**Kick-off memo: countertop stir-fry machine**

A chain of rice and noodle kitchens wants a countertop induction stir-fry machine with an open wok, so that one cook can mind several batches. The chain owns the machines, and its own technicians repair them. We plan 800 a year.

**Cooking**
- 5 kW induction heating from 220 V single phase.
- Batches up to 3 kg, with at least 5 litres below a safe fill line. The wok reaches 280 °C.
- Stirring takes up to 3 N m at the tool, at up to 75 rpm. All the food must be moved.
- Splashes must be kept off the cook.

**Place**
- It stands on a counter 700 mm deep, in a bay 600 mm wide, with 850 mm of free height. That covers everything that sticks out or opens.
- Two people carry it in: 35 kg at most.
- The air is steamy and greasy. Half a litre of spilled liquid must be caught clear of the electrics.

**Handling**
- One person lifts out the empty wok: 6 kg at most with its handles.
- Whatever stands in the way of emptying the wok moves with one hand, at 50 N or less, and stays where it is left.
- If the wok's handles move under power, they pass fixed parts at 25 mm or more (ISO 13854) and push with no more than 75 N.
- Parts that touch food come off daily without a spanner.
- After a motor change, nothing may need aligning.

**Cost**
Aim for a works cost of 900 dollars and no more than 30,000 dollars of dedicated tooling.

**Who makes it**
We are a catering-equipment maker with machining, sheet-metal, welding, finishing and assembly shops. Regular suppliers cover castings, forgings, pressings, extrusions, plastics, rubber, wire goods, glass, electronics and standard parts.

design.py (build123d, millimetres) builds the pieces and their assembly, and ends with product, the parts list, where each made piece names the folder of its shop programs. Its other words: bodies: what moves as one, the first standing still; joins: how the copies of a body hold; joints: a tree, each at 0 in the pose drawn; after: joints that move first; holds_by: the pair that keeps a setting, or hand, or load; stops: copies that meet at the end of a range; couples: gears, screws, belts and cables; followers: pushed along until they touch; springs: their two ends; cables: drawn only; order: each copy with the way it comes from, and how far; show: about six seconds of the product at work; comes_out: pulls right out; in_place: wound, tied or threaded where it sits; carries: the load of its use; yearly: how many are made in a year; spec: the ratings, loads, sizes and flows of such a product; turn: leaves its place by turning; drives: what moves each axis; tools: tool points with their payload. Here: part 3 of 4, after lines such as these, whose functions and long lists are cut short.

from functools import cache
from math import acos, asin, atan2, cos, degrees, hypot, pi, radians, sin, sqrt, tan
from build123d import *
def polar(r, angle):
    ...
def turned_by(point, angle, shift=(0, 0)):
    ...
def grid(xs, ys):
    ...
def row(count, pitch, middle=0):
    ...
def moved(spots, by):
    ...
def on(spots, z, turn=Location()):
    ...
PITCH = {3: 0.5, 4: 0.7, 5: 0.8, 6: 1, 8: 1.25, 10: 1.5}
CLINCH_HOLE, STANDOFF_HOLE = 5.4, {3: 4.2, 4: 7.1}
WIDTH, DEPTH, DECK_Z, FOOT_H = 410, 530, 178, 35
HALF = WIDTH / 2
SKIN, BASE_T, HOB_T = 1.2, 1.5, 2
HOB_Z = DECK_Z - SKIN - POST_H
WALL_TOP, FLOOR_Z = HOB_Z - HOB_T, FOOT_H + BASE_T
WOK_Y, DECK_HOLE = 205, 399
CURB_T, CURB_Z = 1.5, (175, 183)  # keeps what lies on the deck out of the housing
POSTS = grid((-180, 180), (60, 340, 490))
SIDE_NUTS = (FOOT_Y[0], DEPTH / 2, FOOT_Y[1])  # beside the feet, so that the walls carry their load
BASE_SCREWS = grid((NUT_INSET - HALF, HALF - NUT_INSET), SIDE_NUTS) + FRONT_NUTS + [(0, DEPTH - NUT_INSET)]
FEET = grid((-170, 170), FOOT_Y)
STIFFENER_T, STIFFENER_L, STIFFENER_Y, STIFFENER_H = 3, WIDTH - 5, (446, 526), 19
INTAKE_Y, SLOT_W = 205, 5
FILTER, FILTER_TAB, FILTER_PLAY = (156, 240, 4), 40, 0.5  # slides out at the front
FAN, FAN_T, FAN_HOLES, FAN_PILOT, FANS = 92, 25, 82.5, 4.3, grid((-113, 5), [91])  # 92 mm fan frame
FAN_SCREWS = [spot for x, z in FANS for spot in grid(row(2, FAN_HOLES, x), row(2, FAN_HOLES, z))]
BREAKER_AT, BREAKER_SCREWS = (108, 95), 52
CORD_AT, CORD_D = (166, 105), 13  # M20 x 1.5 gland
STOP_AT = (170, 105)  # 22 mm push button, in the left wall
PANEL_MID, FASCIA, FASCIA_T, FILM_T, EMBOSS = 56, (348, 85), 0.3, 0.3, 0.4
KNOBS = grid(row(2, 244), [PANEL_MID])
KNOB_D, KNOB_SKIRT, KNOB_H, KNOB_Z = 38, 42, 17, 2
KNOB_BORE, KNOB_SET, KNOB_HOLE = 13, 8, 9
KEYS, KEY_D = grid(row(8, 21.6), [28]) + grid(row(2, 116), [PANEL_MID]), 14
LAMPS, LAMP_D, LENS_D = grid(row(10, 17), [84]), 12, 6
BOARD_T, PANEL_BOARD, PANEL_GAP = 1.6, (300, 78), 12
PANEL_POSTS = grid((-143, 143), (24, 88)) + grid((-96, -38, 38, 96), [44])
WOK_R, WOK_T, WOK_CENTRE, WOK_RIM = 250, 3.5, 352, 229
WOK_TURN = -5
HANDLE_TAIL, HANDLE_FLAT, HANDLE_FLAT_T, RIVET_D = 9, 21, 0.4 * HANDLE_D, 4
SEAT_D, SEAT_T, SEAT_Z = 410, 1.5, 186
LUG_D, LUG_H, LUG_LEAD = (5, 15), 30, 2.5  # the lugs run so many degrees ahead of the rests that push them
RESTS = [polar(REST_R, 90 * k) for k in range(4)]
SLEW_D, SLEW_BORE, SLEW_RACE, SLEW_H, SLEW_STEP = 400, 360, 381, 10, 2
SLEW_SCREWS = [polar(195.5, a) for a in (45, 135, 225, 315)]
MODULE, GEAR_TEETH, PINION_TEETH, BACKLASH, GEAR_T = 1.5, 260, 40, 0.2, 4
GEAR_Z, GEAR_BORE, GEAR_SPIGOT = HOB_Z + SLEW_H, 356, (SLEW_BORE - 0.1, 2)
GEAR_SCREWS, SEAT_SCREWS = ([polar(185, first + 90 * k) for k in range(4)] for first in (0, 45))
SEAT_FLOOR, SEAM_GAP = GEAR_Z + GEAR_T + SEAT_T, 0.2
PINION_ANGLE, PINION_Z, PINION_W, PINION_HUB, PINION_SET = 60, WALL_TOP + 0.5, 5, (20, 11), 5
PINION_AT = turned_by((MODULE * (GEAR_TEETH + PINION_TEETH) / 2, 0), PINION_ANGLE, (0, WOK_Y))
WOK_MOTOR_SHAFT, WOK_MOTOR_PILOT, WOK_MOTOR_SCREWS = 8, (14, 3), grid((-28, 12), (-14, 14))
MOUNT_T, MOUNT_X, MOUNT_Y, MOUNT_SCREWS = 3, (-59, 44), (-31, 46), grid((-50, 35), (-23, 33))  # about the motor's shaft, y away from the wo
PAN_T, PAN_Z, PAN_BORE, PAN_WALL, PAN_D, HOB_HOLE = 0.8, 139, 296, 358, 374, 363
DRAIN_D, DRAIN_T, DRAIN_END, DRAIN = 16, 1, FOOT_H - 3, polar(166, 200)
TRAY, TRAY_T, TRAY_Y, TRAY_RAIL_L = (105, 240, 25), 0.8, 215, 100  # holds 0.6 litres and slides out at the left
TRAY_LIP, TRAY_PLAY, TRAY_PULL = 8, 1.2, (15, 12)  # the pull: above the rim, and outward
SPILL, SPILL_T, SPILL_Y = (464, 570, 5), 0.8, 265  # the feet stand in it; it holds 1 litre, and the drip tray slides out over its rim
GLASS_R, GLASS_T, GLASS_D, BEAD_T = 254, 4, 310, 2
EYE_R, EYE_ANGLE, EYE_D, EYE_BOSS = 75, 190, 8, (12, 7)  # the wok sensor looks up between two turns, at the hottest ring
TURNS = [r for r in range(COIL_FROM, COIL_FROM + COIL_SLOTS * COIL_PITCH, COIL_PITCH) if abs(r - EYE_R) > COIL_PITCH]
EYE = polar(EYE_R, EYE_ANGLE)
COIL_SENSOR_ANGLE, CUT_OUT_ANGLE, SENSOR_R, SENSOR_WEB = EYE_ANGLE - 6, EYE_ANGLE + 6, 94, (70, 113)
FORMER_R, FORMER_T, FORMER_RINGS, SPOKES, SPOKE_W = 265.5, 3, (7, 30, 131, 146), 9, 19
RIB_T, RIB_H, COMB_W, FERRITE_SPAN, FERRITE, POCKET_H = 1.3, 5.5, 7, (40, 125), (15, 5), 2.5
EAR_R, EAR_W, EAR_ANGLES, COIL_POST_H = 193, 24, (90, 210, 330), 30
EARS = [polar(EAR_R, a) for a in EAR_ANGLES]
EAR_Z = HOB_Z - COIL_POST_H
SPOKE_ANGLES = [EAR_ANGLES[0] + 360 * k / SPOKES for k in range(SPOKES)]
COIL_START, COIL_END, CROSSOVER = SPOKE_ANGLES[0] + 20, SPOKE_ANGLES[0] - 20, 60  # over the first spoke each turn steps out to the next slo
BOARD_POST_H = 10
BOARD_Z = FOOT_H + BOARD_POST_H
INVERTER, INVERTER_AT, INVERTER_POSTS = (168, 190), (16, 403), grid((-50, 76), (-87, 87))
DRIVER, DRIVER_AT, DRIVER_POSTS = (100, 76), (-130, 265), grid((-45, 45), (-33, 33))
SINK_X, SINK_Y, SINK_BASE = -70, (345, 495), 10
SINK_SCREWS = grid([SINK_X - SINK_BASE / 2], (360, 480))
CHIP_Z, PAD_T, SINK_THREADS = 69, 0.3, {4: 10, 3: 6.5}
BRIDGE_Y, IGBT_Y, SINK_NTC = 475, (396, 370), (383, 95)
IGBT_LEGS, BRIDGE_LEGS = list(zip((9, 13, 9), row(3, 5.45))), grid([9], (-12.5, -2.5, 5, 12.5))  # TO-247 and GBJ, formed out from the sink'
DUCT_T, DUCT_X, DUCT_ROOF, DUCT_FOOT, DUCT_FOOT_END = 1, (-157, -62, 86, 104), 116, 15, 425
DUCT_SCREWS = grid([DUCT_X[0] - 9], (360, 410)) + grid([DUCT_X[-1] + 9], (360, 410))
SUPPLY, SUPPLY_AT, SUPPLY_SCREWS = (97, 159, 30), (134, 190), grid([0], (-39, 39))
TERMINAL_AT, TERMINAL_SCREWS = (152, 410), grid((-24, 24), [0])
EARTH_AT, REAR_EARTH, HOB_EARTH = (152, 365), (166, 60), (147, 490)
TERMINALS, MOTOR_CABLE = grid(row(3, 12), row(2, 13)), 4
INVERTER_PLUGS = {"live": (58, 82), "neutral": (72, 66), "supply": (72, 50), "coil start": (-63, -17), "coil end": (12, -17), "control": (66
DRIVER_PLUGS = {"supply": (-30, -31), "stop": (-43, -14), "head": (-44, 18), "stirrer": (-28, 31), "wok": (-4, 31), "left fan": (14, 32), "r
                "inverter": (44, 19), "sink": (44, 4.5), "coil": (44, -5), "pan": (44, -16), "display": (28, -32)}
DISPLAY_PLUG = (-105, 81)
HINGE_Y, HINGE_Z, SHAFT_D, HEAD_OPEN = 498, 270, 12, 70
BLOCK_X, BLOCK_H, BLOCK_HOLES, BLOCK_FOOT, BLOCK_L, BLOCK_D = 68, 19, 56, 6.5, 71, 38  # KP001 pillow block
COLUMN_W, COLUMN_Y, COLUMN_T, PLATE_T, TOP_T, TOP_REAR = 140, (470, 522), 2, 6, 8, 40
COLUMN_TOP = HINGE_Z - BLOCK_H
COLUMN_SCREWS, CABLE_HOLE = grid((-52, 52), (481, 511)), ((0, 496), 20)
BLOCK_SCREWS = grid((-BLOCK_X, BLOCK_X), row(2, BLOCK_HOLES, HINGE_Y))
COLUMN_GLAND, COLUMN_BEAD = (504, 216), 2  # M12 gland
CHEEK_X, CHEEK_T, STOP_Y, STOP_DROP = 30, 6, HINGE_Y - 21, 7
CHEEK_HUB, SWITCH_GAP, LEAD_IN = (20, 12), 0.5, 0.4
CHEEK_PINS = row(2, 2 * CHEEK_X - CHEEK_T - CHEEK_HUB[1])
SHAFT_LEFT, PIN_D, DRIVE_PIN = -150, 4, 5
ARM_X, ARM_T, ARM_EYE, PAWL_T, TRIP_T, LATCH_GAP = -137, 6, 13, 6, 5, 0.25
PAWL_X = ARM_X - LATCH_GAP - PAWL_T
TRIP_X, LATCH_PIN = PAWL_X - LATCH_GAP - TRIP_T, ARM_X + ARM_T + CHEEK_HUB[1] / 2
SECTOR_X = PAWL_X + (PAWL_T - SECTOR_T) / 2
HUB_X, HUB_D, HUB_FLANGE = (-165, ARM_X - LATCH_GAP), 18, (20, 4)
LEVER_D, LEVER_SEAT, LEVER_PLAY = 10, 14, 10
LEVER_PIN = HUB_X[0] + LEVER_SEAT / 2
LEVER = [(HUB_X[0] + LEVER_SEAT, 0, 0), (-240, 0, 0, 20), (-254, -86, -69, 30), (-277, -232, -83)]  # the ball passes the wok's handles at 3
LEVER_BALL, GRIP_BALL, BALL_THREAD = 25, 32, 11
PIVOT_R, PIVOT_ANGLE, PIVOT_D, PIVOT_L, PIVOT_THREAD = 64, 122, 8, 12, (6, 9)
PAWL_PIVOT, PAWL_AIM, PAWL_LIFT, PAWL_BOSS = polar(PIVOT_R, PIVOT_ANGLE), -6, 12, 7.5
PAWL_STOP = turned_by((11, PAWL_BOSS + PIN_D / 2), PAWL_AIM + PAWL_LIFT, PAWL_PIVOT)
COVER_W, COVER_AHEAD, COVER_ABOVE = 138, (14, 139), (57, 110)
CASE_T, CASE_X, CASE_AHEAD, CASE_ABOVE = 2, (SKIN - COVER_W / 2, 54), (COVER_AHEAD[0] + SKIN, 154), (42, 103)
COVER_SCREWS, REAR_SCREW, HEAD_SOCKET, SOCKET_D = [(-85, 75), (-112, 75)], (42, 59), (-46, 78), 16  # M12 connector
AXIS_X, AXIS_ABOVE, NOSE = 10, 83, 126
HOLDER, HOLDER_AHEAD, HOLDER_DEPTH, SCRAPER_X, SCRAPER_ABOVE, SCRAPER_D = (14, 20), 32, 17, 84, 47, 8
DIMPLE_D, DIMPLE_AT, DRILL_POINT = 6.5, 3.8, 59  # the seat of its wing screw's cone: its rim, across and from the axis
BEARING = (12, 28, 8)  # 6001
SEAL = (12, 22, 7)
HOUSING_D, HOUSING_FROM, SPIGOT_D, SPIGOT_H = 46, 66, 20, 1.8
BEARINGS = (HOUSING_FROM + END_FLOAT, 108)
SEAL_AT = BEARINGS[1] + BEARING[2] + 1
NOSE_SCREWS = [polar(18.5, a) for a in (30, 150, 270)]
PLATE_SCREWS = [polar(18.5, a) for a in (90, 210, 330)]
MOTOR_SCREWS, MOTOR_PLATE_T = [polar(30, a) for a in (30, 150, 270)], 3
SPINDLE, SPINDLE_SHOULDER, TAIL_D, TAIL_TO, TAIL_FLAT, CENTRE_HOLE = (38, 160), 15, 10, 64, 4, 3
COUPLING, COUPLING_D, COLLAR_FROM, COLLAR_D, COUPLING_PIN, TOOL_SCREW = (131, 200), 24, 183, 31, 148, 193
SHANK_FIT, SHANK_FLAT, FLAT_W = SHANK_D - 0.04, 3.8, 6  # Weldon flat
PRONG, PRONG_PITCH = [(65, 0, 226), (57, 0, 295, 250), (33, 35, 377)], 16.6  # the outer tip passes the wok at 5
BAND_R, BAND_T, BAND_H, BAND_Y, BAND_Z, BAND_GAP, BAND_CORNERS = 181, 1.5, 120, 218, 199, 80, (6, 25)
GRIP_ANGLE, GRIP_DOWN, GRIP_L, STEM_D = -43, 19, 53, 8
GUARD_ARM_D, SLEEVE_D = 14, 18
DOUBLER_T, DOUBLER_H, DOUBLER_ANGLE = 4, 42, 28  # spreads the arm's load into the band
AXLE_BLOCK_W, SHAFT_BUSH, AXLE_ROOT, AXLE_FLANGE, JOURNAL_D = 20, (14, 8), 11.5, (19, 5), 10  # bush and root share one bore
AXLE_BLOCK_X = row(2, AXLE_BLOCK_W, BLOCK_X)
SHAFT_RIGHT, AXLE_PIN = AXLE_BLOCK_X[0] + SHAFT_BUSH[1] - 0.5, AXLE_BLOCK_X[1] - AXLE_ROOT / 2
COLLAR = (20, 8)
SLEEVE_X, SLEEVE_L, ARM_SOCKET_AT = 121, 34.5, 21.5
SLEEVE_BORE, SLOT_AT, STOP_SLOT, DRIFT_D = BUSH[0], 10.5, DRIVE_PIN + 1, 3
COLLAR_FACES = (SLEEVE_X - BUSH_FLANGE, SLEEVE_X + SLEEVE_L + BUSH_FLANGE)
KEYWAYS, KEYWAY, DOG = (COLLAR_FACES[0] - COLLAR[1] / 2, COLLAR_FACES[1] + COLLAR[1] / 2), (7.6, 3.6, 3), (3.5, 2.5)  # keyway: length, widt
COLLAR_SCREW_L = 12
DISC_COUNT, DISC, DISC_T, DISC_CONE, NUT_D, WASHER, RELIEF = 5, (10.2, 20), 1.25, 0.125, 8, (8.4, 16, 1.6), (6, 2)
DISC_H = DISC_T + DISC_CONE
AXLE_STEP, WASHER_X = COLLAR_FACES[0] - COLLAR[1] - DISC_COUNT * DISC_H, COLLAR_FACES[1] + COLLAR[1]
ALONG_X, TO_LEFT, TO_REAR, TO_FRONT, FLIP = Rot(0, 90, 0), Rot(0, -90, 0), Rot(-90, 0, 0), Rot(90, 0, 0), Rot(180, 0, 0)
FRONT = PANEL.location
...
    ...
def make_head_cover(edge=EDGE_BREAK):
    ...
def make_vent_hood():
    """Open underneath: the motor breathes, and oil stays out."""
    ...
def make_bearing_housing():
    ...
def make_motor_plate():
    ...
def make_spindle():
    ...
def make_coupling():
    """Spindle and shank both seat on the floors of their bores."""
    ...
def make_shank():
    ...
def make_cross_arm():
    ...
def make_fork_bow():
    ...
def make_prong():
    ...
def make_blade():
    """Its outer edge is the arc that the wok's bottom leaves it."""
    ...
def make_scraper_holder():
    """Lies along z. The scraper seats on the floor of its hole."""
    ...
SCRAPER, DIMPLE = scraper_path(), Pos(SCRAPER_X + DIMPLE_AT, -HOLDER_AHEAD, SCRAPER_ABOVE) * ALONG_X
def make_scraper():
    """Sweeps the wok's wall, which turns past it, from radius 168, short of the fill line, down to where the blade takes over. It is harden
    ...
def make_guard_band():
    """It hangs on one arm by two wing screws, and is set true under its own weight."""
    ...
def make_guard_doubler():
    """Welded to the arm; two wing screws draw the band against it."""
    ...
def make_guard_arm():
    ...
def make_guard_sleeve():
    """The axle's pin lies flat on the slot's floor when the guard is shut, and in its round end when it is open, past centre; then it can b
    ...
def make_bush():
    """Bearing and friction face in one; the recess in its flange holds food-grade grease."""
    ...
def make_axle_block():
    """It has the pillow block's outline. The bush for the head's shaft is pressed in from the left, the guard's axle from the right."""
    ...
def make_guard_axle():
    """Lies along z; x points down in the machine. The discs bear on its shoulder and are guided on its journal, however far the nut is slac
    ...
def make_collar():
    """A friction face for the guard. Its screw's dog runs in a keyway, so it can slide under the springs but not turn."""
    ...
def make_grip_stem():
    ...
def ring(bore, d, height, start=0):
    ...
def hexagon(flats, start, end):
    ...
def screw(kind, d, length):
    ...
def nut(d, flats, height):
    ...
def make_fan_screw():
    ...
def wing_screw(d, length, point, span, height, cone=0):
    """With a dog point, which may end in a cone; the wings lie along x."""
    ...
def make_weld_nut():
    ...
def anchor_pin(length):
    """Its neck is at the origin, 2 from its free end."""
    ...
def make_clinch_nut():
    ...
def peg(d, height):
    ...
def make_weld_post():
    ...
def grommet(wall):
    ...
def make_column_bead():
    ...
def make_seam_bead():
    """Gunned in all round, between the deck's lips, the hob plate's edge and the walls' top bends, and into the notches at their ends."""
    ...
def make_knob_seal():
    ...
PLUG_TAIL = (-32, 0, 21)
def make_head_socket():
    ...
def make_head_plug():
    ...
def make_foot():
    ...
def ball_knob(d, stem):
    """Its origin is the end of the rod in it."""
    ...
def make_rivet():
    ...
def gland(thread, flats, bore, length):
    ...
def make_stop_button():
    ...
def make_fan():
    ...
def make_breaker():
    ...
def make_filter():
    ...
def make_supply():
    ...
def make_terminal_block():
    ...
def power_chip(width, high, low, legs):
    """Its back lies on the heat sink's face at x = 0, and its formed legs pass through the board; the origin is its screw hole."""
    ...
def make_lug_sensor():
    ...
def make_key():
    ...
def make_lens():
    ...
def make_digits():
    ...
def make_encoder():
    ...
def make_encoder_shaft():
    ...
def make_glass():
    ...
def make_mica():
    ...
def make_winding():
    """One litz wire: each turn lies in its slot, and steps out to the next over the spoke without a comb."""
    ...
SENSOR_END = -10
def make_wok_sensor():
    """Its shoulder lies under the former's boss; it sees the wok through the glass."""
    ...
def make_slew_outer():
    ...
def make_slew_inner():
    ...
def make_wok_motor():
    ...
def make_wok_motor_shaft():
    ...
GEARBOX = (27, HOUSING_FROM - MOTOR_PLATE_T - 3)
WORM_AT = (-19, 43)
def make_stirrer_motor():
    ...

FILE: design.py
def make_stirrer_motor_hub():
    with BuildPart() as hub:
        pegs(XY, CENTRE, 17.94, *GEARBOX)
        pegs(XY, CENTRE, 28, *row(2, 12, WORM_AT[1]))
        with BuildSketch(XY.offset(SPINDLE[0] - 1)):
            Circle(TAIL_D / 2)
            with Locations((0, TAIL_FLAT + 2)):
                Rectangle(TAIL_D, 4, mode=Mode.SUBTRACT)
        extrude(amount=GEARBOX[1], mode=Mode.SUBTRACT)
    return hub.part


def make_seal():
    with BuildPart() as seal:
        spun([(SEAL[1] / 2, 0), (SEAL[1] / 2, SEAL[2]), (SEAL[0] / 2 + 1, SEAL[2]), (SEAL[0] / 2, 3), (SEAL[0] / 2, 2), (SEAL[0] / 2 + 2, 2), (SEAL[0] / 2 + 2.5, SEAL[2] - 1.5),
              (SEAL[1] / 2 - 1.2, SEAL[2] - 1.5), (SEAL[1] / 2 - 1.2, 0)])
    return seal.part


def make_pillow_block():
    with BuildPart() as block:
        slab(YZ, oblong(row(2, BLOCK_L), (-BLOCK_H, BLOCK_FOOT - BLOCK_H)), -8, 8)
        slab(YZ, oblong(row(2, BLOCK_D), (-BLOCK_H, 0)), -7, 7)
        pegs(YZ, CENTRE, BLOCK_D, -7, 7)
        holes(YZ, CENTRE, 19, -8, 8)
        for side in (-1, 1):
            holes(YZ, CENTRE, 28, 5 * side, 8 * side)
        holes(XY, grid([0], row(2, BLOCK_HOLES)), 7, -BLOCK_H, 0)
    return block.part


def make_block_ring():
    with BuildPart() as inner:
        pegs(YZ, CENTRE, 18.94, -5, 15)
        holes(YZ, CENTRE, SHAFT_D, -5, 15)
        holes(XY, [(11.5, 0)], 4, 0, 10)
    return inner.part


def make_disc_spring():
    """As fitted: pressed down by three quarters of its cone."""
    bore, rim = (d / 2 for d in DISC)
    under = [(bore, DISC_CONE), (bore + 1, DISC_CONE), (rim - 1, 0), (rim, 0)]
    with BuildPart() as disc:
        spun(under + [(r, z + DISC_T) for r, z in under[::-1]])
    return disc.part


def make_lock_nut():
    with BuildPart() as part:
        hexagon(13, 0, 6.8)
        spun([(0, 6.8), (6.1, 6.8), (6.1, 9.2, 1), (0, 9.2)])
        holes(XY, CENTRE, NUT_D, 0, 9.2)
    return part.part


def make_dog_screw():
    with BuildPart() as part:
        pegs(XY, CENTRE, 5, DOG[1] - COLLAR_SCREW_L, 0)
        pegs(XY, CENTRE, DOG[0], -COLLAR_SCREW_L, DOG[1] - COLLAR_SCREW_L)
        slab(XY, [polar(2.5 / sqrt(3), 60 * k) for k in range(6)], -2, 0, Mode.SUBTRACT)
    return part.part


def make_shoulder_screw():
    (d, length), r, top = PIVOT_THREAD, PIVOT_D / 2 - 0.02, PIVOT_L + 5.5
    with BuildPart() as part:
        spun([(0, -length), (d / 2, -length), (d / 2, 0), (r, 0), (r, PIVOT_L), (6.5, PIVOT_L), (6.5, top), (0, top)])
        slab(XY, [polar(4 / sqrt(3), 60 * k) for k in range(6)], top - 3.3, top, Mode.SUBTRACT)
    return part.part


def cross_pin(x, length, start=None):
    """A coiled pin along y, as fitted: it is 5.3 across when free."""
    return HINGE * Pos(x, -length / 2 if start is None else start, 0) * TO_REAR * ring(2, DRIVE_PIN, length)


def rear(spots, y=DEPTH, turn=TO_REAR):
    return [Pos(x, y, z) * turn for x, z in spots]


def many(part, places, frame=Location()):
    return [frame * place * part for place in places]


SEAT_TURN = WOK_TURN - LUG_LEAD
TURNTABLE = HOB * Rot(0, 0, SEAT_TURN)
PINION = Pos(*PINION_AT, PINION_Z) * Rot(0, 0, PINION_ANGLE + (180 + (PINION_ANGLE - SEAT_TURN) * GEAR_TEETH) / PINION_TEETH)
RAILS = [Pos(0, INTAKE_Y, FOOT_H) * Rot(0, 0, angle) * Pos(out, 0, 0) for angle, out in ((0, FILTER[0] / 2 + FILTER_PLAY), (180, FILTER[0] / 2 + FILTER_PLAY), (90, FILTER[1] / 2))]
FILTER_PLACE = Pos(0, INTAKE_Y, FOOT_H - FILTER[2] - FILTER_PLAY)
TRAY_RAILS = [Pos(TRAY[0] / 2 - HALF + 1, TRAY_Y, FOOT_H) * Rot(0, 0, angle) * Pos(TRAY[1] / 2 + TRAY_LIP + TRAY_PLAY, 0, 0) for angle in (-90, 90)]
TRAY_PLACE = Pos(-HALF - TRAY_T, TRAY_Y, FILTER_PLACE.position.Z + TRAY_T - TRAY[2])
WOK_SENSOR = SPHERE * Pos(*EYE, EYE_Z - EYE_BOSS[1])
SINK_SENSOR = Pos(SINK_X, *SINK_NTC) * ALONG_X * Rot(0, 0, 90)
LEVER_END = HINGE * Plane(LEVER[-1], z_dir=Vector(LEVER[-1]) - Vector(LEVER[-2][:3])).location
BLOCK = HINGE * Pos(-BLOCK_X, 0, 0) * Rot(0, 0, 180)
COLLARS = [ON_SHAFT * Pos(0, 0, COLLAR_FACES[0]) * FLIP, ON_SHAFT * Pos(0, 0, COLLAR_FACES[1])]
SLEEVE_ENDS = [SLEEVE, SLEEVE * Pos(0, 0, SLEEVE_L) * FLIP]
DISCS = [Pos(0, 0, AXLE_STEP + (k + 0.5) * DISC_H) * Rot(180 * (1 - k % 2), 0, 0) * Pos(0, 0, -DISC_H / 2) for k in range(DISC_COUNT)]
TOOL_WINGS, SCRAPER_WINGS, BAND_WINGS = (6, 16, 4.5, 25, 12), (8, 12, DIMPLE_D, 31, 15, 1.3), (6, 10, 4.5, 25, 12)
STOP_Z = HINGE_Z - STOP_DROP
SWITCH_Z = STOP_Z - SWITCH_GAP - 30
EARTHS = [(Pos(*EARTH_AT, FOOT_H), BASE_T), (rear([REAR_EARTH], DEPTH, TO_FRONT)[0], SKIN), (Pos(*HOB_EARTH, HOB_Z) * FLIP, HOB_T)]
HEAD_ENTRY = HEAD * Pos(HEAD_SOCKET[0], -COVER_AHEAD[0], HEAD_SOCKET[1]) * TO_REAR
COLUMN_ENTRY = Pos(-COLUMN_W / 2, *COLUMN_GLAND) * TO_LEFT
CORD_ENTRY, STOP_BUTTON = rear([CORD_AT])[0], Pos(-HALF, *STOP_AT) * TO_LEFT

if __name__ == "__main__":
    pan3, pan4, pan4_long, button4 = screw("ISO7045", 3, 6), screw("ISO7045", 4, 8), screw("ISO7045", 4, 10), screw("ISO7380", 4, 10)
    assembly = Compound(children=[
        Location() * make_deck(),  # Deck-1
        Location() * make_stiffener(),  # Stiffener-1
        HOB * Pos(0, 0, CURB_Z[0]) * Rot(0, 0, 90) * make_curb(),  # Curb-1
        Pos(0, 0, DECK_Z) * make_deck_rim(),  # Deck rim-1
        Pos(*CABLE_HOLE[0], DECK_Z) * grommet(SKIN + STIFFENER_T),  # Grommet-1
        *many(make_weld_post(), on(POSTS, HOB_Z)),  # Weld post
        Location() * make_right_side(),  # Right side-1
        Location() * make_left_side(),  # Left side-1
        Location() * make_front_panel(),  # Front panel-1
        Location() * make_rear_panel(),  # Rear panel-1
        *many(screw("ISO7045", 5, 12), on(POSTS, WALL_TOP - SKIN, FLIP)),  # Post screw
        *many(make_clinch_nut(), on(BASE_SCREWS, FLOOR_Z + SKIN) + on(TERMINAL_NUTS, FOOT_H, FLIP) + on(DUCT_SCREWS, FLOOR_Z + DUCT_T)),  # Clinch nut
        Location() * make_base_plate(),  # Base plate-1
        *many(pan4, on(BASE_SCREWS + DUCT_SCREWS, FOOT_H, FLIP)),  # Base screw
        *many(make_weld_nut(), on(FEET, FLOOR_Z)),  # Weld nut
        *many(make_foot(), on(FEET, SPILL_T)),  # Foot
        *many(nut(10, 16, 5), on(FEET, FOOT_H - 5)),  # Foot nut
        *many(make_filter_rail(), RAILS),  # Filter rail
        FILTER_PLACE * make_filter(),  # Grease filter-1
        *many(make_tray_rail(), TRAY_RAILS),  # Tray rail
        TRAY_PLACE * make_drip_tray(),  # Drip tray-1
        Pos(0, SPILL_Y, 0) * make_spill_tray(),  # Spill tray-1
        Location() * make_fascia(),  # Fascia-1
        FRONT * Pos(0, 0, FASCIA_T) * make_face_film(),  # Face film-1
        *many(make_lens(), on(LAMPS, 0), FRONT),  # Lens
        *many(make_knob_seal(), on(KNOBS, 0), FRONT),  # Knob seal
        *many(ring(3, STANDOFF_HOLE[3], PANEL_GAP), on(PANEL_POSTS, 0, FLIP), FRONT),  # Panel standoff
        FRONT * Pos(0, PANEL_MID, -PANEL_GAP - BOARD_T) * make_display_board(),  # Display board-1
        *many(pan3, on(PANEL_POSTS, -PANEL_GAP - BOARD_T, FLIP), FRONT),  # Display screw
        *many(make_key(), on(KEYS, -PANEL_GAP), FRONT),  # Key
        FRONT * Pos(0, PANEL_MID, -PANEL_GAP) * make_digits(),  # Digits-1
        *many(make_encoder(), on(KNOBS, -PANEL_GAP), FRONT),  # Encoder
        *many(make_encoder_shaft(), on(KNOBS, -PANEL_GAP), FRONT),  # Encoder shaft
        *many(make_knob(), on(KNOBS, KNOB_Z), FRONT),  # Knob
        *many(screw("ISO4026", 4, 10), on(KNOBS, KNOB_Z + KNOB_SET, TO_FRONT * Pos(0, 0, 11.5)), FRONT),  # Knob screw
        *many(make_fan(), rear(FANS, DEPTH - SKIN, TO_FRONT)),  # Fan
        *many(make_fan_screw(), rear(FAN_SCREWS)),  # Fan screw
        *many(make_breaker(), rear([BREAKER_AT], DEPTH - SKIN)),  # Breaker
        *many(pan3, rear(grid([BREAKER_AT[0]], row(2, BREAKER_SCREWS, BREAKER_AT[1])))),  # Breaker screw
        CORD_ENTRY * gland(20, 24, CORD_D, 28),  # Cord gland-1
        CORD_ENTRY * Pos(0, 0, -SKIN - 5) * nut(20, 26, 5),  # Cord gland nut-1
        STOP_BUTTON * make_stop_button(),  # Stop button-1
        STOP_BUTTON * Pos(0, 0, -SKIN - 5) * nut(22, 27, 5),  # Stop button nut-1
        *many(ring(3, STANDOFF_HOLE[3], BOARD_POST_H), on(BOARD_POSTS, FOOT_H)),  # Board standoff
        Pos(*INVERTER_AT, BOARD_Z) * make_inverter_board(),  # Inverter board-1
        Pos(*DRIVER_AT, BOARD_Z) * make_drive_board(),  # Drive board-1
        *many(pan3, on(BOARD_POSTS, BOARD_Z + BOARD_T)),  # Board screw
        Location() * make_heat_sink(),  # Heat sink-1
        *many(pan4_long, on(SINK_SCREWS, FOOT_H, FLIP)),  # Sink screw
        Pos(SINK_X, BRIDGE_Y, CHIP_Z) * power_chip(30, 9, -11, BRIDGE_LEGS),  # Bridge rectifier-1
        *many(power_chip(16, 6, -15, IGBT_LEGS), on(grid([SINK_X], IGBT_Y), CHIP_Z)),  # IGBT
        *many(screw("ISO7045", 3, 10), [Pos(SINK_X + 5 + PAD_T, y, z) * ALONG_X for y, z in CHIP_SCREWS]),  # Chip screw
        SINK_SENSOR * make_lug_sensor(),  # Sink sensor-1
        Pos(SINK_X + 1, *SINK_NTC) * ALONG_X * pan3,  # Sensor screw-1
        Location() * make_air_duct(),  # Air duct-1
        Pos(*SUPPLY_AT, FLOOR_Z) * make_supply(),  # Power supply-1
        *many(ring(3.2, 7, 0.5), on(moved(SUPPLY_SCREWS, SUPPLY_AT), FOOT_H, FLIP)),  # Supply washer
        *many(screw("ISO7045", 3, 5), on(moved(SUPPLY_SCREWS, SUPPLY_AT), FOOT_H - 0.5, FLIP)),  # Supply screw
        Pos(*TERMINAL_AT, FLOOR_Z) * make_terminal_block(),  # Terminal block-1
        *many(pan4_long, on(TERMINAL_NUTS, FLOOR_Z + 5)),  # Terminal screw
        *many(peg(4, 12), [place for place, _ in EARTHS]),  # Earth stud
        *many(ring(4.3, 9, 0.8), [place * Pos(0, 0, t) for place, t in EARTHS]),  # Earth washer
        *many(nut(4, 7, 3.2), [place * Pos(0, 0, t + 0.8) for place, t in EARTHS]),  # Earth nut
        Location() * make_hob_plate(),  # Hob plate-1
        Location() * make_seam_bead(),  # Seam bead-1
        Pos(*CABLE_HOLE[0], HOB_Z) * grommet(HOB_T),  # Hob grommet-1
        HOB * Pos(0, 0, PAN_Z) * make_drip_pan(),  # Drip pan-1
        HOB * Pos(*DRAIN, DRAIN_END) * make_drain_tube(),  # Drain tube-1
        HOB * ring(PAN_BORE + 2, GLASS_D, BEAD_T, PAN_Z),  # Glass bead-1
        SPHERE * make_glass(),  # Glass bowl-1
        SPHERE * make_mica(),  # Mica sheet-1
        *many(ring(4, STANDOFF_HOLE[4], COIL_POST_H), on(EARS, HOB_Z, FLIP), HOB),  # Coil standoff
        SPHERE * make_coil_former(),  # Coil former-1
        SPHERE * make_winding(),  # Coil winding-1
        *many(under_coil(FORMER_R + FORMER_T, FERRITE[1], *FERRITE_SPAN, FERRITE[0]), [Rot(0, 0, angle) for angle in SPOKE_ANGLES], SPHERE),  # Ferrite bar
        WOK_SENSOR * make_wok_sensor(),  # Wok sensor-1
        SPHERE * Rot(0, 0, COIL_SENSOR_ANGLE) * under_coil(FORMER_R + FORMER_T, 4, *row(2, 14, SENSOR_R), 6),  # Coil sensor-1
        SPHERE * Rot(0, 0, CUT_OUT_ANGLE) * under_coil(FORMER_R + FORMER_T, 4, *row(2, 19, SENSOR_R), 8),  # Thermal cut-out-1
        *many(pan4_long, on(EARS, EAR_Z - FORMER_T, FLIP), HOB),  # Coil screw
        HOB * Pos(0, 0, HOB_Z) * make_slew_outer(),  # Turntable bearing outer-1
        TURNTABLE * Pos(0, 0, HOB_Z) * make_slew_inner(),  # Turntable bearing inner-1
        *many(pan4, on(SLEW_SCREWS, WALL_TOP, FLIP), HOB),  # Bearing screw
        WOK_MOTOR * make_wok_motor(),  # Wok motor-1
        PINION * Pos(0, 0, WALL_TOP - MOUNT_T - PINION_Z) * make_wok_motor_shaft(),  # Wok motor shaft-1
        WOK_MOTOR * make_motor_mount(),  # Motor mount-1
        *many(screw("ISO10642", 4, 10), on(WOK_MOTOR_SCREWS, MOUNT_T), WOK_MOTOR),  # Wok motor screw
        *many(make_clinch_nut(), on(MOUNT_SCREWS, HOB_T), MOUNT),  # Mount nut
        *many(pan4, on(MOUNT_SCREWS, 0, FLIP), WOK_MOTOR),  # Mount screw
        PINION * make_pinion(),  # Pinion-1
        PINION * Pos(9, 0, PINION_SET) * ALONG_X * screw("ISO4026", 4, 6),  # Pinion screw-1
        TURNTABLE * Pos(0, 0, GEAR_Z) * make_ring_gear(),  # Ring gear-1
        *many(screw("ISO10642", 4, 10), on(GEAR_SCREWS, GEAR_Z + GEAR_T), TURNTABLE),  # Gear screw
        TURNTABLE * Pos(0, 0, SEAT_FLOOR) * make_seat_ring(),  # Seat ring-1
        *many(make_wok_rest(), on(RESTS, SEAT_Z), TURNTABLE),  # Wok rest
        *many(screw("ISO7380", 4, 12), on(SEAT_SCREWS, SEAT_FLOOR), TURNTABLE),  # Seat screw
        WOK * make_wok(),  # Wok-1
        *many(make_wok_handle(), HANDLES, WOK),  # Wok handle
        *many(make_rivet(), RIVETS, WOK),  # Rivet
        Location() * make_column(),  # Column-1
        Location() * make_column_back(),  # Column back-1
        Location() * make_column_foot(),  # Column foot-1
        Location() * make_column_top(),  # Column top-1
        Pos(0, 0, DECK_Z) * make_column_bead(),  # Column bead-1
        HINGE * Pos(SECTOR_X, 0, 0) * make_latch_sector(),  # Latch sector-1
        *many(screw("ISO4762", 6, 12), on(COLUMN_SCREWS, DECK_Z - SKIN - STIFFENER_T, FLIP)),  # Column screw
        Pos(-CHEEK_X, STOP_Y, STOP_Z - 4) * screw("ISO4017", 6, 16),  # Stop screw-1
        Pos(-CHEEK_X, STOP_Y, COLUMN_TOP) * nut(6, 10, 5.2),  # Stop nut-1
        Pos(CHEEK_X, STOP_Y, SWITCH_Z) * peg(8, 30),  # Head switch-1
        Pos(CHEEK_X, STOP_Y, COLUMN_TOP) * nut(8, 13, 4),  # Switch nut-1
        COLUMN_ENTRY * gland(12, 15, MOTOR_CABLE, 22),  # Gland-1
        COLUMN_ENTRY * Pos(0, 0, -COLUMN_T - 4) * nut(12, 15, 4),  # Gland nut-1
        BLOCK * make_pillow_block(),  # Pillow block-1
        BLOCK * make_block_ring(),  # Pillow block ring-1
        BLOCK * Pos(11.5, 0, SHAFT_FIT / 2 + 4) * screw("ISO4026", 4, 4),  # Ring screw-1
        *many(screw("ISO4762", 6, 14), on(BLOCK_SCREWS[:2], COLUMN_TOP + BLOCK_FOOT)),  # Block screw
        *many(screw("ISO4762", 6, 20), on(BLOCK_SCREWS[2:], COLUMN_TOP + BLOCK_FOOT)),  # Rear block screw
        ON_SHAFT * make_hinge_shaft(),  # Hinge shaft-1
        *many(make_cheek(), on(grid((-CHEEK_X, CHEEK_X), [0]), 0), HINGE),  # Cheek
        *many(make_cheek_hub(), [Pos(0, 0, x) for x in (*CHEEK_PINS, LATCH_PIN)], ON_SHAFT),  # Cheek hub
        *[cross_pin(x, CHEEK_HUB[0]) for x in (*CHEEK_PINS, LATCH_PIN)],  # Cheek pin
        HEAD * make_head_case(),  # Head case-1
        *many(make_clinch_nut(), [Pos(CASE_X[0] + CASE_T, y, z) * ALONG_X for y, z in COVER_SCREWS] + rear([REAR_SCREW], -CASE_AHEAD[0] - CASE_T, TO_FRONT), HEAD),  # Case nut
        HEAD * make_nose_plate(),  # Nose plate-1
        HEAD * make_head_baffle(),  # Head baffle-1
        HEAD * make_head_cover(),  # Head cover-1
        HEAD_ENTRY * make_head_socket(),  # Head socket-1
        HEAD_ENTRY * Pos(0, 0, -SKIN - 3) * nut(SOCKET_D, 19, 3),  # Socket nut-1
        HEAD_ENTRY * make_head_plug(),  # Head plug-1
        HEAD * make_vent_hood(),  # Vent hood-1
        *many(screw("ISO7380", 4, 6), [Pos(-COVER_W / 2, y, z) * TO_LEFT for y, z in COVER_SCREWS] + rear([REAR_SCREW], -COVER_AHEAD[0]), HEAD),  # Cover screw
        HEAD * Pos(0, -HOLDER_AHEAD, SCRAPER_ABOVE) * ALONG_X * make_scraper_holder(),  # Scraper holder-1
        HEAD * make_scraper(),  # Scraper-1
        HEAD * DIMPLE * Pos(0, 0, SCRAPER_WINGS[1] - SCRAPER_WINGS[-1]) * Rot(0, 0, 90) * wing_screw(*SCRAPER_WINGS),  # Scraper screw-1
        ON_SHAFT * make_lever_hub(),  # Lever hub-1
        HINGE * make_lever(),  # Lever-1
        LEVER_END * ball_knob(LEVER_BALL, LEVER_D),  # Lever ball-1
        cross_pin(LEVER_PIN, HUB_D),  # Hub pin-1
        HINGE * Pos(TRIP_X, 0, 0) * make_trip_arm(),  # Trip arm-1
        HINGE * Pos(ARM_X, 0, 0) * make_latch_arm(),  # Latch arm-1
        HINGE * Pos(PAWL_X, *PAWL_PIVOT) * Rot(PAWL_AIM, 0, 0) * make_pawl(),  # Pawl-1
        HINGE * Pos(ARM_X, *PAWL_PIVOT) * TO_LEFT * make_shoulder_screw(),  # Pawl screw-1
        HINGE * Pos(ARM_X + ARM_T, *PAWL_STOP) * TO_LEFT * ring(2.4, PIN_D, 10),  # Pawl pin-1
        HINGE * Pos(ANCHORS[0]) * TO_LEFT * anchor_pin(12),  # Arm anchor-1
        HINGE * Pos(ANCHORS[1]) * TO_LEFT * anchor_pin(25),  # Pawl anchor-1
        SPRING * make_pawl_spring(),  # Pawl spring-1
        AXIS * make_bearing_housing(),  # Bearing housing-1
        *many(button4, on(NOSE_SCREWS, NOSE + CASE_T) + on(PLATE_SCREWS, HOUSING_FROM - MOTOR_PLATE_T, FLIP), AXIS),  # Housing screw
        AXIS * Pos(0, 0, HOUSING_FROM - MOTOR_PLATE_T) * make_motor_plate(),  # Motor plate-1
        AXIS * make_stirrer_motor(),  # Stirrer motor-1
        TOOL * make_stirrer_motor_hub(),  # Stirrer motor hub-1
        *many(screw("ISO4762", 5, 10), on(MOTOR_SCREWS, HOUSING_FROM), AXIS),  # Motor screw
        *many(ring(17.2, BEARING[1], BEARING[2]), [Pos(0, 0, z) for z in BEARINGS], AXIS),  # Bearing outer ring
        *many(ring(BEARING[0], 17.1, BEARING[2]), [Pos(0, 0, z) for z in BEARINGS], AXIS),  # Bearing inner ring
        AXIS * Pos(0, 0, SEAL_AT) * make_seal(),  # Lip seal-1
        TOOL * make_spindle(),  # Spindle-1
        TOOL * make_coupling(),  # Coupling-1
        TOOL * Pos(-COUPLING_D / 2, 0, COUPLING_PIN) * ALONG_X * ring(2.4, PIN_D, COUPLING_D),  # Coupling pin-1

        TOOL * Pos(-SHANK_FLAT - TOOL_WINGS[1], 0, TOOL_SCREW) * TO_LEFT * wing_screw(*TOOL_WINGS),  # Tool screw-1
        TOOL * make_shank(),  # Shank-1
        TOOL * make_cross_arm(),  # Cross arm-1
        TOOL * make_fork_bow(),  # Fork bow-1
        *many(make_prong(), on(grid([0], row(2, PRONG_PITCH)), 0), TOOL),  # Prong
        TOOL * make_blade(),  # Blade-1
        HINGE * Pos(BLOCK_X, 0, 0) * make_axle_block(),  # Axle block-1
        ON_SHAFT * Pos(0, 0, AXLE_BLOCK_X[0]) * ring(SHAFT_D + 0.04, SHAFT_BUSH[0] + 0.05, SHAFT_BUSH[1]),  # Shaft bush-1
        ON_SHAFT * make_guard_axle(),  # Guard axle-1
        cross_pin(AXLE_PIN, 36),  # Axle pin-1
        *many(make_collar(), COLLARS),  # Collar
        *many(make_dog_screw(), [collar * Pos(-KEYWAY[2] - 0.1 - COLLAR_SCREW_L, 0, COLLAR[1] / 2) * TO_LEFT for collar in COLLARS]),  # Collar screw
        *many(make_bush(), SLEEVE_ENDS),  # Bush
        SLEEVE * make_guard_sleeve(),  # Guard sleeve-1
        cross_pin(SLEEVE_X + SLOT_AT, 14, SLEEVE_D / 2 - 14),  # Guard pin-1
        *many(make_disc_spring(), DISCS, ON_SHAFT),  # Disc spring
        ON_SHAFT * Pos(0, 0, WASHER_X) * ring(*WASHER),  # Nut washer-1
        ON_SHAFT * Pos(0, 0, WASHER_X + WASHER[2]) * make_lock_nut(),  # Friction nut-1
        GUARD * make_guard_arm(),  # Guard arm-1
        BAND * make_guard_band(),  # Guard band-1
        BAND * Pos(0, 0, BAND_H - DOUBLER_H) * make_guard_doubler(),  # Guard doubler-1
        *many(wing_screw(*BAND_WINGS), [spot * Rot(0, 0, 90) for spot in BAND_SCREWS], BAND),  # Band screw
        GRIP * make_grip_stem(),  # Grip stem-1
        GRIP * Pos(0, 0, GRIP_L) * ball_knob(GRIP_BALL, STEM_D),  # Grip ball-1
    ])


def made(material, finish="stainless steel"):
    return {"material": material, "finish": finish}


def bought(name, finish=None, material=None, grams=None, threads=None):
    given = {"bought": name, "finish": finish, "material": material, "grams": grams, "threads": threads}
    return {key: value for key, value in given.items() if value}


def thread(d, start, end, spots=CENTRE, male=False, pitch=None):
    return [{"male": male, "d": d, "pitch": pitch or PITCH[d], "from": [*spot, start], "to": [*spot, end]} for spot in spots]


def copies(name, last, first=1):
    return [f"{name}-{k}" for k in range(first, last + 1)]


def at(frame, *point):
    return [round(v, 2) for v in (frame * Pos(*(point or (0, 0, 0)))).position]


def way(frame, *direction):
    return [round(v, 5) for v in (frame * Pos(*direction)).position - frame.position]


def put(names, side, travel):
    return {"put": [names] if isinstance(names, str) else names, "from": side, "travel": travel}


def group(name, first, *steps):
    return {"group": name, "steps": [{"put": [first] if isinstance(first, str) else first}, *steps]}


def joined(how, base, names):
    return [[name, base, how] for name in names]


STEEL = "stainless steel 304"
MADE = {name: made(STEEL) for name in (
    "Deck", "Stiffener", "Curb", "Right side", "Left side", "Front panel", "Rear panel", "Base plate", "Hob plate", "Drip pan", "Ring gear", "Drain tube", "Seat ring", "Wok rest",
    "Column", "Column back", "Column foot", "Column top", "Latch sector", "Cheek", "Cheek hub", "Head case", "Nose plate", "Head cover", "Vent hood",
    "Scraper holder", "Head baffle", "Lever hub", "Latch arm", "Pawl", "Motor plate", "Spindle", "Coupling", "Shank", "Cross arm", "Fork bow", "Prong",
    "Blade", "Collar", "Guard sleeve", "Guard arm", "Guard band", "Grip stem")} | {
    "Hinge shaft": made("stainless steel 420"),
    "Lever": made("stainless steel 420"),
    "Fascia": made("PC V0", "#26262a plastic"),
    "Knob": made("aluminium 6061-T6", "aluminium"),
    "Bearing housing": made("aluminium 6061-T6", "aluminium"),
    "Heat sink": made("aluminium 6063-T6", "aluminium"),
    "Air duct": made("aluminium 5052-H32", "aluminium"),
    "Coil former": made("PBT-GF30 V0", "black plastic"),
    "Pinion": made("brass C360", "brass"),
    "Wok": made("cast iron", "blackened steel"),
    "Wok handle": made("mild steel S235", "blackened steel"),
    "Display board": made("FR4", "green plastic"),
    "Drive board": made("FR4", "green plastic"),
    "Inverter board": made("FR4", "green plastic"),
    "Scraper": made("stainless steel 420"),
    "Face film": made("PC V0", "#26262a clear"),
    **{name: made(STEEL) for name in ("Filter rail", "Guard doubler", "Pawl spring", "Tray rail", "Drip tray", "Spill tray", "Deck rim", "Motor mount", "Trip arm", "Axle block")},
    "Guard axle": made("stainless steel 420"),
    "Bush": made("phosphor bronze", "bronze")}

SHINY = "stainless steel"
TURNTABLE_BEARING = "turntable ball bearing 400 x 360 x 10, greased"
WOK_GEARMOTOR = "DC motor 24 V 15 W with worm gearbox, 80 rpm, 1.2 N m"
STIRRER_GEARMOTOR = "DC motor 24 V 40 W with worm gearbox 50:1, 75 rpm, 3 N m, hollow D shaft 10"
PILLOW_BLOCK, ENCODER = "pillow block ball bearing KP001, bore 12", "sealed rotary encoder EC11 with detents, 6 mm D shaft"
# Screws in the drives, the hinge and the turntable go in with thread locker; the four wing screws, slackened to wash tools and band, have nylon patches.
# Clinch parts are the hardened grade for stainless sheet; the 6001 bearings are sealed (2RS).
STANDARD = {
    "Post screw": "ISO7045 M5x12", "Clinch nut": "CLINCH M4", "Base screw": "ISO7045 M4x8", "Panel standoff": f"STANDOFF M3x{PANEL_GAP}",
    "Display screw": "ISO7045 M3x6", "Knob screw": "ISO4026 M4x10", "Fan screw": "TAPPING 4.8x9.5", "Breaker screw": "ISO7045 M3x6", "Board standoff": f"STANDOFF M3x{BOARD_POST_H}",
    "Board screw": "ISO7045 M3x6", "Sink screw": "ISO7045 M4x10", "Chip screw": "ISO7045 M3x10", "Sensor screw": "ISO7045 M3x6", "Supply screw": "ISO7045 M3x5", "Supply washer": "ISO7089 M3",
    "Terminal screw": "ISO7045 M4x10", "Foot nut": "ISO4035 M10", "Earth stud": "STUD M4x12", "Earth washer": "ISO7089 M4", "Earth nut": "ISO4032 M4", "Coil standoff": f"STANDOFF M4x{COIL_POST_H}",
    "Coil screw": "ISO7045 M4x10", "Bearing screw": "ISO7045 M4x8", "Wok motor screw": "ISO10642 M4x10", "Mount nut": "CLINCH M4", "Mount screw": "ISO7045 M4x8",
    "Pinion screw": "ISO4026 M4x6", "Gear screw": "ISO10642 M4x10", "Seat screw": "ISO7380 M4x12",
    "Column screw": "ISO4762 M6x12", "Stop screw": "ISO4017 M6x16", "Stop nut": "ISO4032 M6", "Switch nut": "ISO4035 M8x1", "Gland": "GLAND M12", "Ring screw": "ISO4026 M4x4",
    "Block screw": "ISO4762 M6x14", "Rear block screw": "ISO4762 M6x20", "Case nut": "CLINCH M4", "Cover screw": "ISO7380 M4x6", "Housing screw": "ISO7380 M4x10", "Motor screw": "ISO4762 M5x10",
    "Friction nut": f"ISO7040 M{NUT_D}", "Nut washer": f"ISO7089 M{NUT_D}", "Bearing outer ring": "BEARING 6001", "Bearing inner ring": "BEARING 6001"}
BOUGHT = {name: bought(size, SHINY, STEEL) for name, size in STANDARD.items()} | {
    "Weld post": bought("weld stud ISO 13918 with inner thread M5, 10 x 20", SHINY, STEEL, 10, thread(5, 0, 14)),
    "Grommet": bought("cable grommet 20 x 4, bore 16", "black rubber", "rubber EPDM", 1.5),
    "Hob grommet": bought("cable grommet 20 x 2, bore 16", "black rubber", "rubber EPDM", 1),
    "Knob seal": bought("sealing grommet 9 x 1.8, bore 6.5", "black rubber", "silicone", 0.2),
    "Column bead": bought("silicone sealant, food grade", "grey rubber", "silicone", 2),
    "Seam bead": bought("silicone sealant, food grade", "grey rubber", "silicone", 6),
    "Weld nut": bought("weld nut DIN 929 M10", SHINY, STEEL, 10, thread(10, -1.15, 8)),
    "Foot": bought("levelling foot 50, stem M10, with rubber pad", "chrome", STEEL, 75, thread(10, 27, 52, male=True)),
    "Grease filter": bought("mesh grease filter 156 x 240 with pull tab", "aluminium", "aluminium 5052-H32", 70),
    "Lens": bought("LED lens, rear mount, 6 mm", "clear", "PC", 0.2),
    "Key": bought("tactile switch 12 x 12 with round cap 12", "#8c8480 plastic", "PA6", 2),
    "Digits": bought("LED display, 4 digits, 0.56 inch, on socket strips", "#202024 plastic", "PC", 9),
    "Encoder": bought(ENCODER, "zinc steel", "zinc", 4),
    "Encoder shaft": bought(ENCODER, "aluminium", "aluminium 6061-T6", 2),
    "Fan": bought("fan 92 x 25, 24 V 3 W", "black plastic", "PBT-GF30 V0", 95),
    "Breaker": bought("circuit breaker and main switch, 2-pole 250 V 32 A, panel mount", "black plastic", "PA6-GF30 V0", 140, thread(3, 0, -8, grid([0], row(2, BREAKER_SCREWS)))),
    "Cord gland": bought("cable gland M20 x 1.5 with strain relief", "black plastic", "PA6", 12, thread(20, 0, -8, male=True, pitch=1.5)),
    "Cord gland nut": bought("gland lock nut M20 x 1.5", "black plastic", "PA6", 2, thread(20, 0, 5, pitch=1.5)),
    "Gland nut": bought("gland lock nut M12 x 1.5", SHINY, STEEL, 3, thread(12, 0, 4, pitch=1.5)),
    "Stop button": bought("emergency stop switch 22 mm, latching, 24 V 10 A", "#c0281e plastic", "PA6", 40, thread(22, 0, -12, male=True, pitch=1)),
    "Stop button nut": bought("panel nut M22 x 1", "black plastic", "PA6", 2, thread(22, 0, 5, pitch=1)),
    "Bridge rectifier": bought("bridge rectifier GBJ5010, 1000 V 50 A", "black plastic", "bakelite", 7),
    "IGBT": bought("IGBT FGH75T65SHD 650 V 75 A with freewheel diode, TO-247, on an insulating pad", "black plastic", "bakelite", 6),
    "Sink sensor": bought("NTC thermistor sensor 10k with ring lug", "brass", "brass C260", 1),
    "Coil sensor": bought("NTC thermistor sensor 100k in a moulded, insulating case", "white plastic", "PPS-GF40", 1),
    "Thermal cut-out": bought("bimetal thermal cut-out KSD9700, opens at 130 C, 10 A, insulated", "white plastic", "PBT-GF30 V0", 2),
    "Wok sensor": bought("infrared pan temperature sensor, InGaAs, 140 to 400 C through glass-ceramic, 5 V", "black plastic", "PPS-GF40", 4),
    "Power supply": bought("enclosed power supply 220 V to 24 V 6.5 A, LRS-150-24", "aluminium", "aluminium 5052-H32", 480, thread(3, 0, 4, SUPPLY_SCREWS)),
    "Terminal block": bought("terminal block, 3-pole 450 V 41 A", "white plastic", "PA6 V0", 40),
    "Glass bead": bought("silicone sealant, food grade", "black rubber", "silicone", 13),
    "Glass bowl": bought(f"glass-ceramic wok hob bowl {GLASS_D} x {GLASS_T}", "black plastic", "glass", 850),
    "Mica sheet": bought("dished mica insulator 262 x 0.5", "#b9a98a plastic", "mica", 55),
    "Coil winding": bought(f"litz wire 10 mm2, {len(TURNS)} turns, induction coil 220 V 5000 W", "copper", "copper", 700),
    "Ferrite bar": bought("arc ferrite bar 90 x 15 x 5, MnZn", "dark grey plastic", "ferrite", 33),
    "Turntable bearing outer": bought(TURNTABLE_BEARING, "aluminium", "aluminium 6061-T6", 340, thread(4, 0, SLEW_H - SLEW_STEP, SLEW_SCREWS)),
    "Turntable bearing inner": bought(TURNTABLE_BEARING, "aluminium", "aluminium 6061-T6", 330, thread(4, SLEW_H, SLEW_STEP, GEAR_SCREWS + SEAT_SCREWS)),
    "Wok motor": bought(WOK_GEARMOTOR, "zinc steel", "zinc", 340, thread(4, 0, -9, WOK_MOTOR_SCREWS)),
    "Wok motor shaft": bought(WOK_GEARMOTOR, "steel", "steel C45", 15),
    "Stirrer motor": bought(STIRRER_GEARMOTOR, "zinc steel", "aluminium A380", 480, thread(5, GEARBOX[1] + 3, GEARBOX[1] - 7, MOTOR_SCREWS)),
    "Stirrer motor hub": bought(STIRRER_GEARMOTOR, "steel", "steel C45", 85),
    "Rivet": bought(f"RIVET {RIVET_D}x{WOK_T + HANDLE_FLAT_T:g}", "blackened steel", "cold-heading steel C10C"),
    "Head switch": bought("inductive proximity sensor M8 x 1, range 2 on all metals, NPN, 24 V, IP67", SHINY, STEEL, 12, thread(8, 0, 30, male=True, pitch=1)),
    "Head socket": bought("panel connector M12, 4 pins, 4 A, IP67, thread M16 x 1.5", SHINY, STEEL, 12, thread(SOCKET_D, 0, -8, male=True, pitch=1.5) + thread(12, 12, 3, male=True, pitch=1)),
    "Socket nut": bought("panel nut M16 x 1.5", SHINY, STEEL, 3, thread(SOCKET_D, 0, 3, pitch=1.5)),
    "Head plug": bought("angled connector M12, 4 pins, 4 A, IP67, moulded on its lead", "black plastic", "TPU", 14, thread(12, 4, 12.5, pitch=1)),
    "Tool screw": bought(f"wing screw M6 x {TOOL_WINGS[1]}, dog point", SHINY, STEEL, 7, thread(6, 0, 2 - TOOL_WINGS[1], male=True)),
    "Band screw": bought(f"wing screw M6 x {BAND_WINGS[1]}, dog point", SHINY, STEEL, 6, thread(6, 0, 2 - BAND_WINGS[1], male=True)),
    "Scraper screw": bought("wing screw M8 x 12, cone point", SHINY, STEEL, 14, thread(8, 0, 2 - SCRAPER_WINGS[1], male=True)),
    "Arm anchor": bought("grooved pin with neck DIN 1469 3 x 12", SHINY, STEEL, 0.7),
    "Pawl anchor": bought("grooved pin with neck DIN 1469 3 x 25", SHINY, STEEL, 1.4),
    "Pillow block": bought(PILLOW_BLOCK, SHINY, "zinc", 60),
    "Pillow block ring": bought(PILLOW_BLOCK, SHINY, "stainless steel 420", 22, [{"male": False, "d": 4, "pitch": 0.7, "from": [11.5, 0, 9.4], "to": [11.5, 0, 6]}]),
    "Lever ball": bought("ball knob 25 M10", "#c0181e plastic", "bakelite", 11, thread(10, -BALL_THREAD, 0)),
    "Grip ball": bought("ball knob DIN 319 32 M8", "#c0181e plastic", "bakelite", 23, thread(8, -BALL_THREAD, 0)),
    "Hub pin": bought("coiled spring pin ISO 8748 5 x 18", SHINY, "stainless spring steel 301", 2.3),
    "Cheek pin": bought("coiled spring pin ISO 8748 5 x 20", SHINY, "stainless spring steel 301", 2.6),
    "Axle pin": bought("coiled spring pin ISO 8748 5 x 36", SHINY, "stainless spring steel 301", 4.6),
    "Guard pin": bought("coiled spring pin ISO 8748 5 x 14", SHINY, "stainless spring steel 301", 1.8),
    "Pawl pin": bought("spring pin ISO 8752 4 x 10", SHINY, "stainless spring steel 301", 0.6),
    "Collar screw": bought(f"set screw ISO 4028 M5 x {COLLAR_SCREW_L}, dog point", SHINY, STEEL, 1.3, thread(5, 0, DOG[1] - COLLAR_SCREW_L, male=True)),
    "Coupling pin": bought("spring pin ISO 8752 4 x 24", SHINY, "stainless spring steel 301", 1.5),
    "Pawl screw": bought(f"shoulder screw {PIVOT_D} x {PIVOT_L}, M{PIVOT_THREAD[0]}", SHINY, STEEL, 12, thread(PIVOT_THREAD[0], 0, -PIVOT_THREAD[1], male=True)),
    "Lip seal": bought("shaft seal 12 x 22 x 7 FKM", "black rubber", "rubber FKM", 3),
    "Shaft bush": bought("plain bearing bush 12 x 14 x 8", "bronze", "phosphor bronze", 2.9),
    "Disc spring": bought("disc spring 20 x 10.2 x 1.25, 2475 N as fitted", SHINY, "stainless spring steel 301", 2.3)}

ABOVE, BELOW, LEFT, RIGHT, BEHIND, BEFORE = [0, 0, 1], [0, 0, -1], [-1, 0, 0], [1, 0, 0], [0, 1, 0], [0, -1, 0]
OUT, IN, AHEAD, ASTERN, OVER, UNDER = way(FRONT, 0, 0, 1), way(FRONT, 0, 0, -1), way(AXIS, 0, 0, 1), way(AXIS, 0, 0, -1), way(HEAD, 0, 0, 1), way(HEAD, 0, 0, -1)
WALL_NUTS, PLATE_NUTS = len(BASE_SCREWS), len(BASE_SCREWS + TERMINAL_NUTS)
SIDE_CLINCHES, DUCT_NUTS = copies("Clinch nut", 2 * len(SIDE_NUTS)), copies("Clinch nut", PLATE_NUTS + len(DUCT_SCREWS), PLATE_NUTS + 1)
WALLS = {"Left side": SIDE_CLINCHES[::2], "Right side": SIDE_CLINCHES[1::2],
         "Front panel": copies("Clinch nut", WALL_NUTS - 1, len(SIDE_CLINCHES) + 1), "Rear panel": [f"Clinch nut-{WALL_NUTS}"]}


def cable(d, colour, *corners, on_head=0):
    """Runs straight from corner to corner, with bends of a little over three diameters; its last points go with the head."""
    edges = bent([corners[0], *((*c, 3.3 * d) for c in corners[1:-1]), corners[-1]]).order_edges()
    marks = [(edge @ 0, edge % 0) for edge in edges] + [(edges[-1] @ 1, edges[-1] % 1)]
    through = [["head" if k >= len(marks) - on_head else "frame", [round(v, 2) for v in p], [round(v, 4) for v in t]] for k, (p, t) in enumerate(marks)]
    return {"d": d, "finish": f"{colour} rubber", "through": through}


def rising(spot, start, end):
    return [(*spot, start), (*spot, end)]


def from_driver(plug, height):
    return rising(*moved([DRIVER_PLUGS[plug]], DRIVER_AT), PLUG_Z, height)


def from_inverter(plug, height):
    return rising(*moved([INVERTER_PLUGS[plug]], INVERTER_AT), PLUG_Z, height)


def into(frame, point, direction, run):
    """The last straight of a lead, which ends at a point of a part and leaves it along a direction."""
    return [at(frame, *(Vector(point) + Vector(direction) * run)), at(frame, *point)]


def under_former(r, angle, z, radius=FORMER_R):
    return rising(turned_by((r, 0), angle, (0, WOK_Y)), z, WOK_CENTRE + depth_at(radius, r))


PLUG_Z, CLAMP_Z, SUPPLY_Z = BOARD_Z + BOARD_T + 5, FLOOR_Z + 18, FLOOR_Z + 16
LIVE_OUT, NEUTRAL_OUT, EARTH_OUT, LIVE_IN, NEUTRAL_IN, EARTH_IN = moved(TERMINALS, TERMINAL_AT)
SUPPLY_OUT, SUPPLY_IN = moved(grid((-29, 26), [SUPPLY[1] / 2 - 7]), SUPPLY_AT)
BREAKER, RISER_Y, FAN_Y, UNDER_WEB = rear([BREAKER_AT], DEPTH - SKIN)[0], row(2, 5, CABLE_HOLE[0][1]), DEPTH - 20, FORMER_R + FORMER_T + 4

# Mains, 220 V 23 A: cord 3 x 4 mm2, terminal block, 32 A breaker, inverter board (relay with precharge, bridge, IGBT half bridge), coil by two 10 mm2 litz tails.
# Earth, 4 mm2: terminal block, base plate, rear panel, hob plate, each with a stud of its own; the supply's 0 V is earthed too. The cord is wired to a 32 A residual-current breaker in the kitchen.
# 15 V 0.2 A: a module on the inverter board, for its gate driver, relay and controller. Its 2 A fuse also feeds the power supply.
# 24 V 6.5 A: power supply to drive board. It feeds both fans (0.13 A each, one MOSFET), the head switch, the 5 V 1 A regulator and the stop button.
# 24 V behind the stop button and the coil's cut-out, in series: the optocoupler that lets the gate driver work, and a relay that only the head switch can close.
# 24 V behind that relay: the stirrer's bridge (1.8 A, limit 3.5 A) and the wok motor's bridge (0.9 A, limit 1.8 A). Each reports its current; at a stall the controller backs the axis off and cuts the heat.
# 5 V: the drive board's controller, two thermistors and the infrared wok sensor on its analogue inputs, and the display board with keys and encoders (4 cores, serial).
# Plugs on the drive board: JST VH 2-way for supply and motors, VH 3-way for the stop loop, XH for fans, head switch, display and inverter, and the smaller PH for the three 5 V sensors.
# The stirrer's lead goes through the column before that is bolted down, its crimped contacts into their housing afterwards; it is plugged into the head last.
# Leads to the base plate have a tied loop of 150 so that it can be laid aside. Coil tails, live and neutral end in ring lugs, screwed down through the duct's notches; the earth leads in ring lugs on toothed washers
CABLES = [
    cable(CORD_D, "black", (-20, 650, CORD_D / 2), (110, 650, CORD_D / 2), *into(CORD_ENTRY, (0, 0, -25), ABOVE, 105)),
    *[cable(4, colour, *rising(clamp, CLAMP_Z, 96), *into(CORD_ENTRY, (x, y, -25), BELOW, 25))
      for colour, clamp, (x, y) in (("brown", LIVE_IN, polar(3, 150)), ("blue", NEUTRAL_IN, polar(3, 270)), ("green", EARTH_IN, polar(3, 30)))],
    cable(4, "green", *rising(EARTH_OUT, CLAMP_Z, 74), (EARTH_OUT[0] + 8, EARTH_AT[1], 74), (EARTH_AT[0] + 4, EARTH_AT[1], FLOOR_Z + 3)),
    cable(4, "green", (EARTH_AT[0] + 4, EARTH_AT[1] - 3, FLOOR_Z + 3), (182, EARTH_AT[1] + 10, 50), (182, 490, 50), (REAR_EARTH[0] + 5, DEPTH - 4, REAR_EARTH[1])),
    cable(4, "green", (REAR_EARTH[0] - 5, DEPTH - 4, REAR_EARTH[1]), (HOB_EARTH[0] - 5, HOB_EARTH[1], 66), (HOB_EARTH[0] - 5, HOB_EARTH[1], WALL_TOP - 3)),
    cable(2, "green", *rising(moved([SUPPLY_OUT], (8, 0))[0], SUPPLY_Z, 74), (EARTH_AT[0] - 4, 340, 74), (EARTH_AT[0] - 4, EARTH_AT[1], FLOOR_Z + 3)),
    cable(4, "brown", *rising(LIVE_OUT, CLAMP_Z, 75), *into(BREAKER, (9, 20, -48), BELOW, 35)),
    cable(4, "blue", *rising(NEUTRAL_OUT, CLAMP_Z, 88), (122, 432, 88), *into(BREAKER, (-9, 20, -48), BELOW, 25)),
    cable(4, "brown", *from_inverter("live", 84), (78, 450, 104), *into(BREAKER, (9, -20, -48), BELOW, 32)),
    cable(4, "blue", *from_inverter("neutral", 70), (76, 440, 84), *into(BREAKER, (-9, 2, -48), BELOW, 38)),
    cable(5, "white", *from_inverter("supply", 104), (88, 330, 104), *rising(SUPPLY_IN, 84, SUPPLY_Z)),
    cable(5, "white", *from_inverter("coil start", 92), (-40, 335, 92), *under_former(TURNS[0], COIL_START, 62)),
    cable(5, "white", *from_inverter("coil end", 94), *under_former(TURNS[-1], COIL_END, 94)),
    cable(5, "red", *from_driver("supply", 76), (-60, 285, 76), *rising(SUPPLY_OUT, 76, SUPPLY_Z)),
    cable(4, "red", *from_driver("stop", 90), *into(STOP_BUTTON, (0, 0, -36), BELOW, 22)),
    cable(4, "red", *into(STOP_BUTTON, (0, -6, -36), BELOW, 18)[::-1], (-128, 168, 74), *under_former(SENSOR_R, CUT_OUT_ANGLE, 74, UNDER_WEB)),
    cable(4, "grey", *from_driver("inverter", 68), (40, 298, 68), *from_inverter("control", 68)[::-1]),
    cable(4, "grey", *from_driver("display", 68), (-124, 100, 68), *into(FRONT, (*DISPLAY_PLUG, -PANEL_GAP - BOARD_T - 5), BELOW, 16)),
    cable(2, "white", *from_driver("sink", 64), *into(SINK_SENSOR, (-16, 0, 2.5), LEFT, 40)),
    cable(2, "white", *from_driver("coil", 66), *under_former(SENSOR_R, COIL_SENSOR_ANGLE, 80, UNDER_WEB)),
    cable(2, "white", *from_driver("pan", 62), *into(WOK_SENSOR, (0, 0, SENSOR_END), BELOW, 16)),
    cable(3, "black", *from_driver("left fan", 70), (-174, 335, 100), (-174, FAN_Y, 100), (FANS[0][0] - FAN / 2, FAN_Y, 100)),
    cable(3, "black", *from_driver("right fan", 85), (-54, 335, 108), (-54, FAN_Y, 108), (FANS[1][0] - FAN / 2, FAN_Y, 108)),
    cable(MOTOR_CABLE, "black", *from_driver("wok", 95), (-146, 335, 144), *into(WOK_MOTOR, (-97, 0, -18), LEFT, 24)),
    cable(3, "black", *from_driver("head", 143), (-174, RISER_Y[1], 143), *rising((0, RISER_Y[1]), 143, 205), *rising((CHEEK_X, STOP_Y), 212, SWITCH_Z)),
    cable(MOTOR_CABLE, "black", *from_driver("stirrer", 110), (-166, 330, 139), (-166, RISER_Y[0], 139), *rising((0, RISER_Y[0]), 139, COLUMN_GLAND[1]), (-40, *COLUMN_GLAND), (-115, *COLUMN_GLAND),
          (-166, 520, COLUMN_GLAND[1]), (-168, 508, 352), *into(HEAD_ENTRY, PLUG_TAIL, LEFT, 30), on_head=5),
    cable(MOTOR_CABLE, "black", *into(HEAD_ENTRY, (0, 0, -17.7), ABOVE, 9.7), on_head=2)]

product = {
    "name": "Automatic stir-fry cooking machine",
    "yearly": 800,
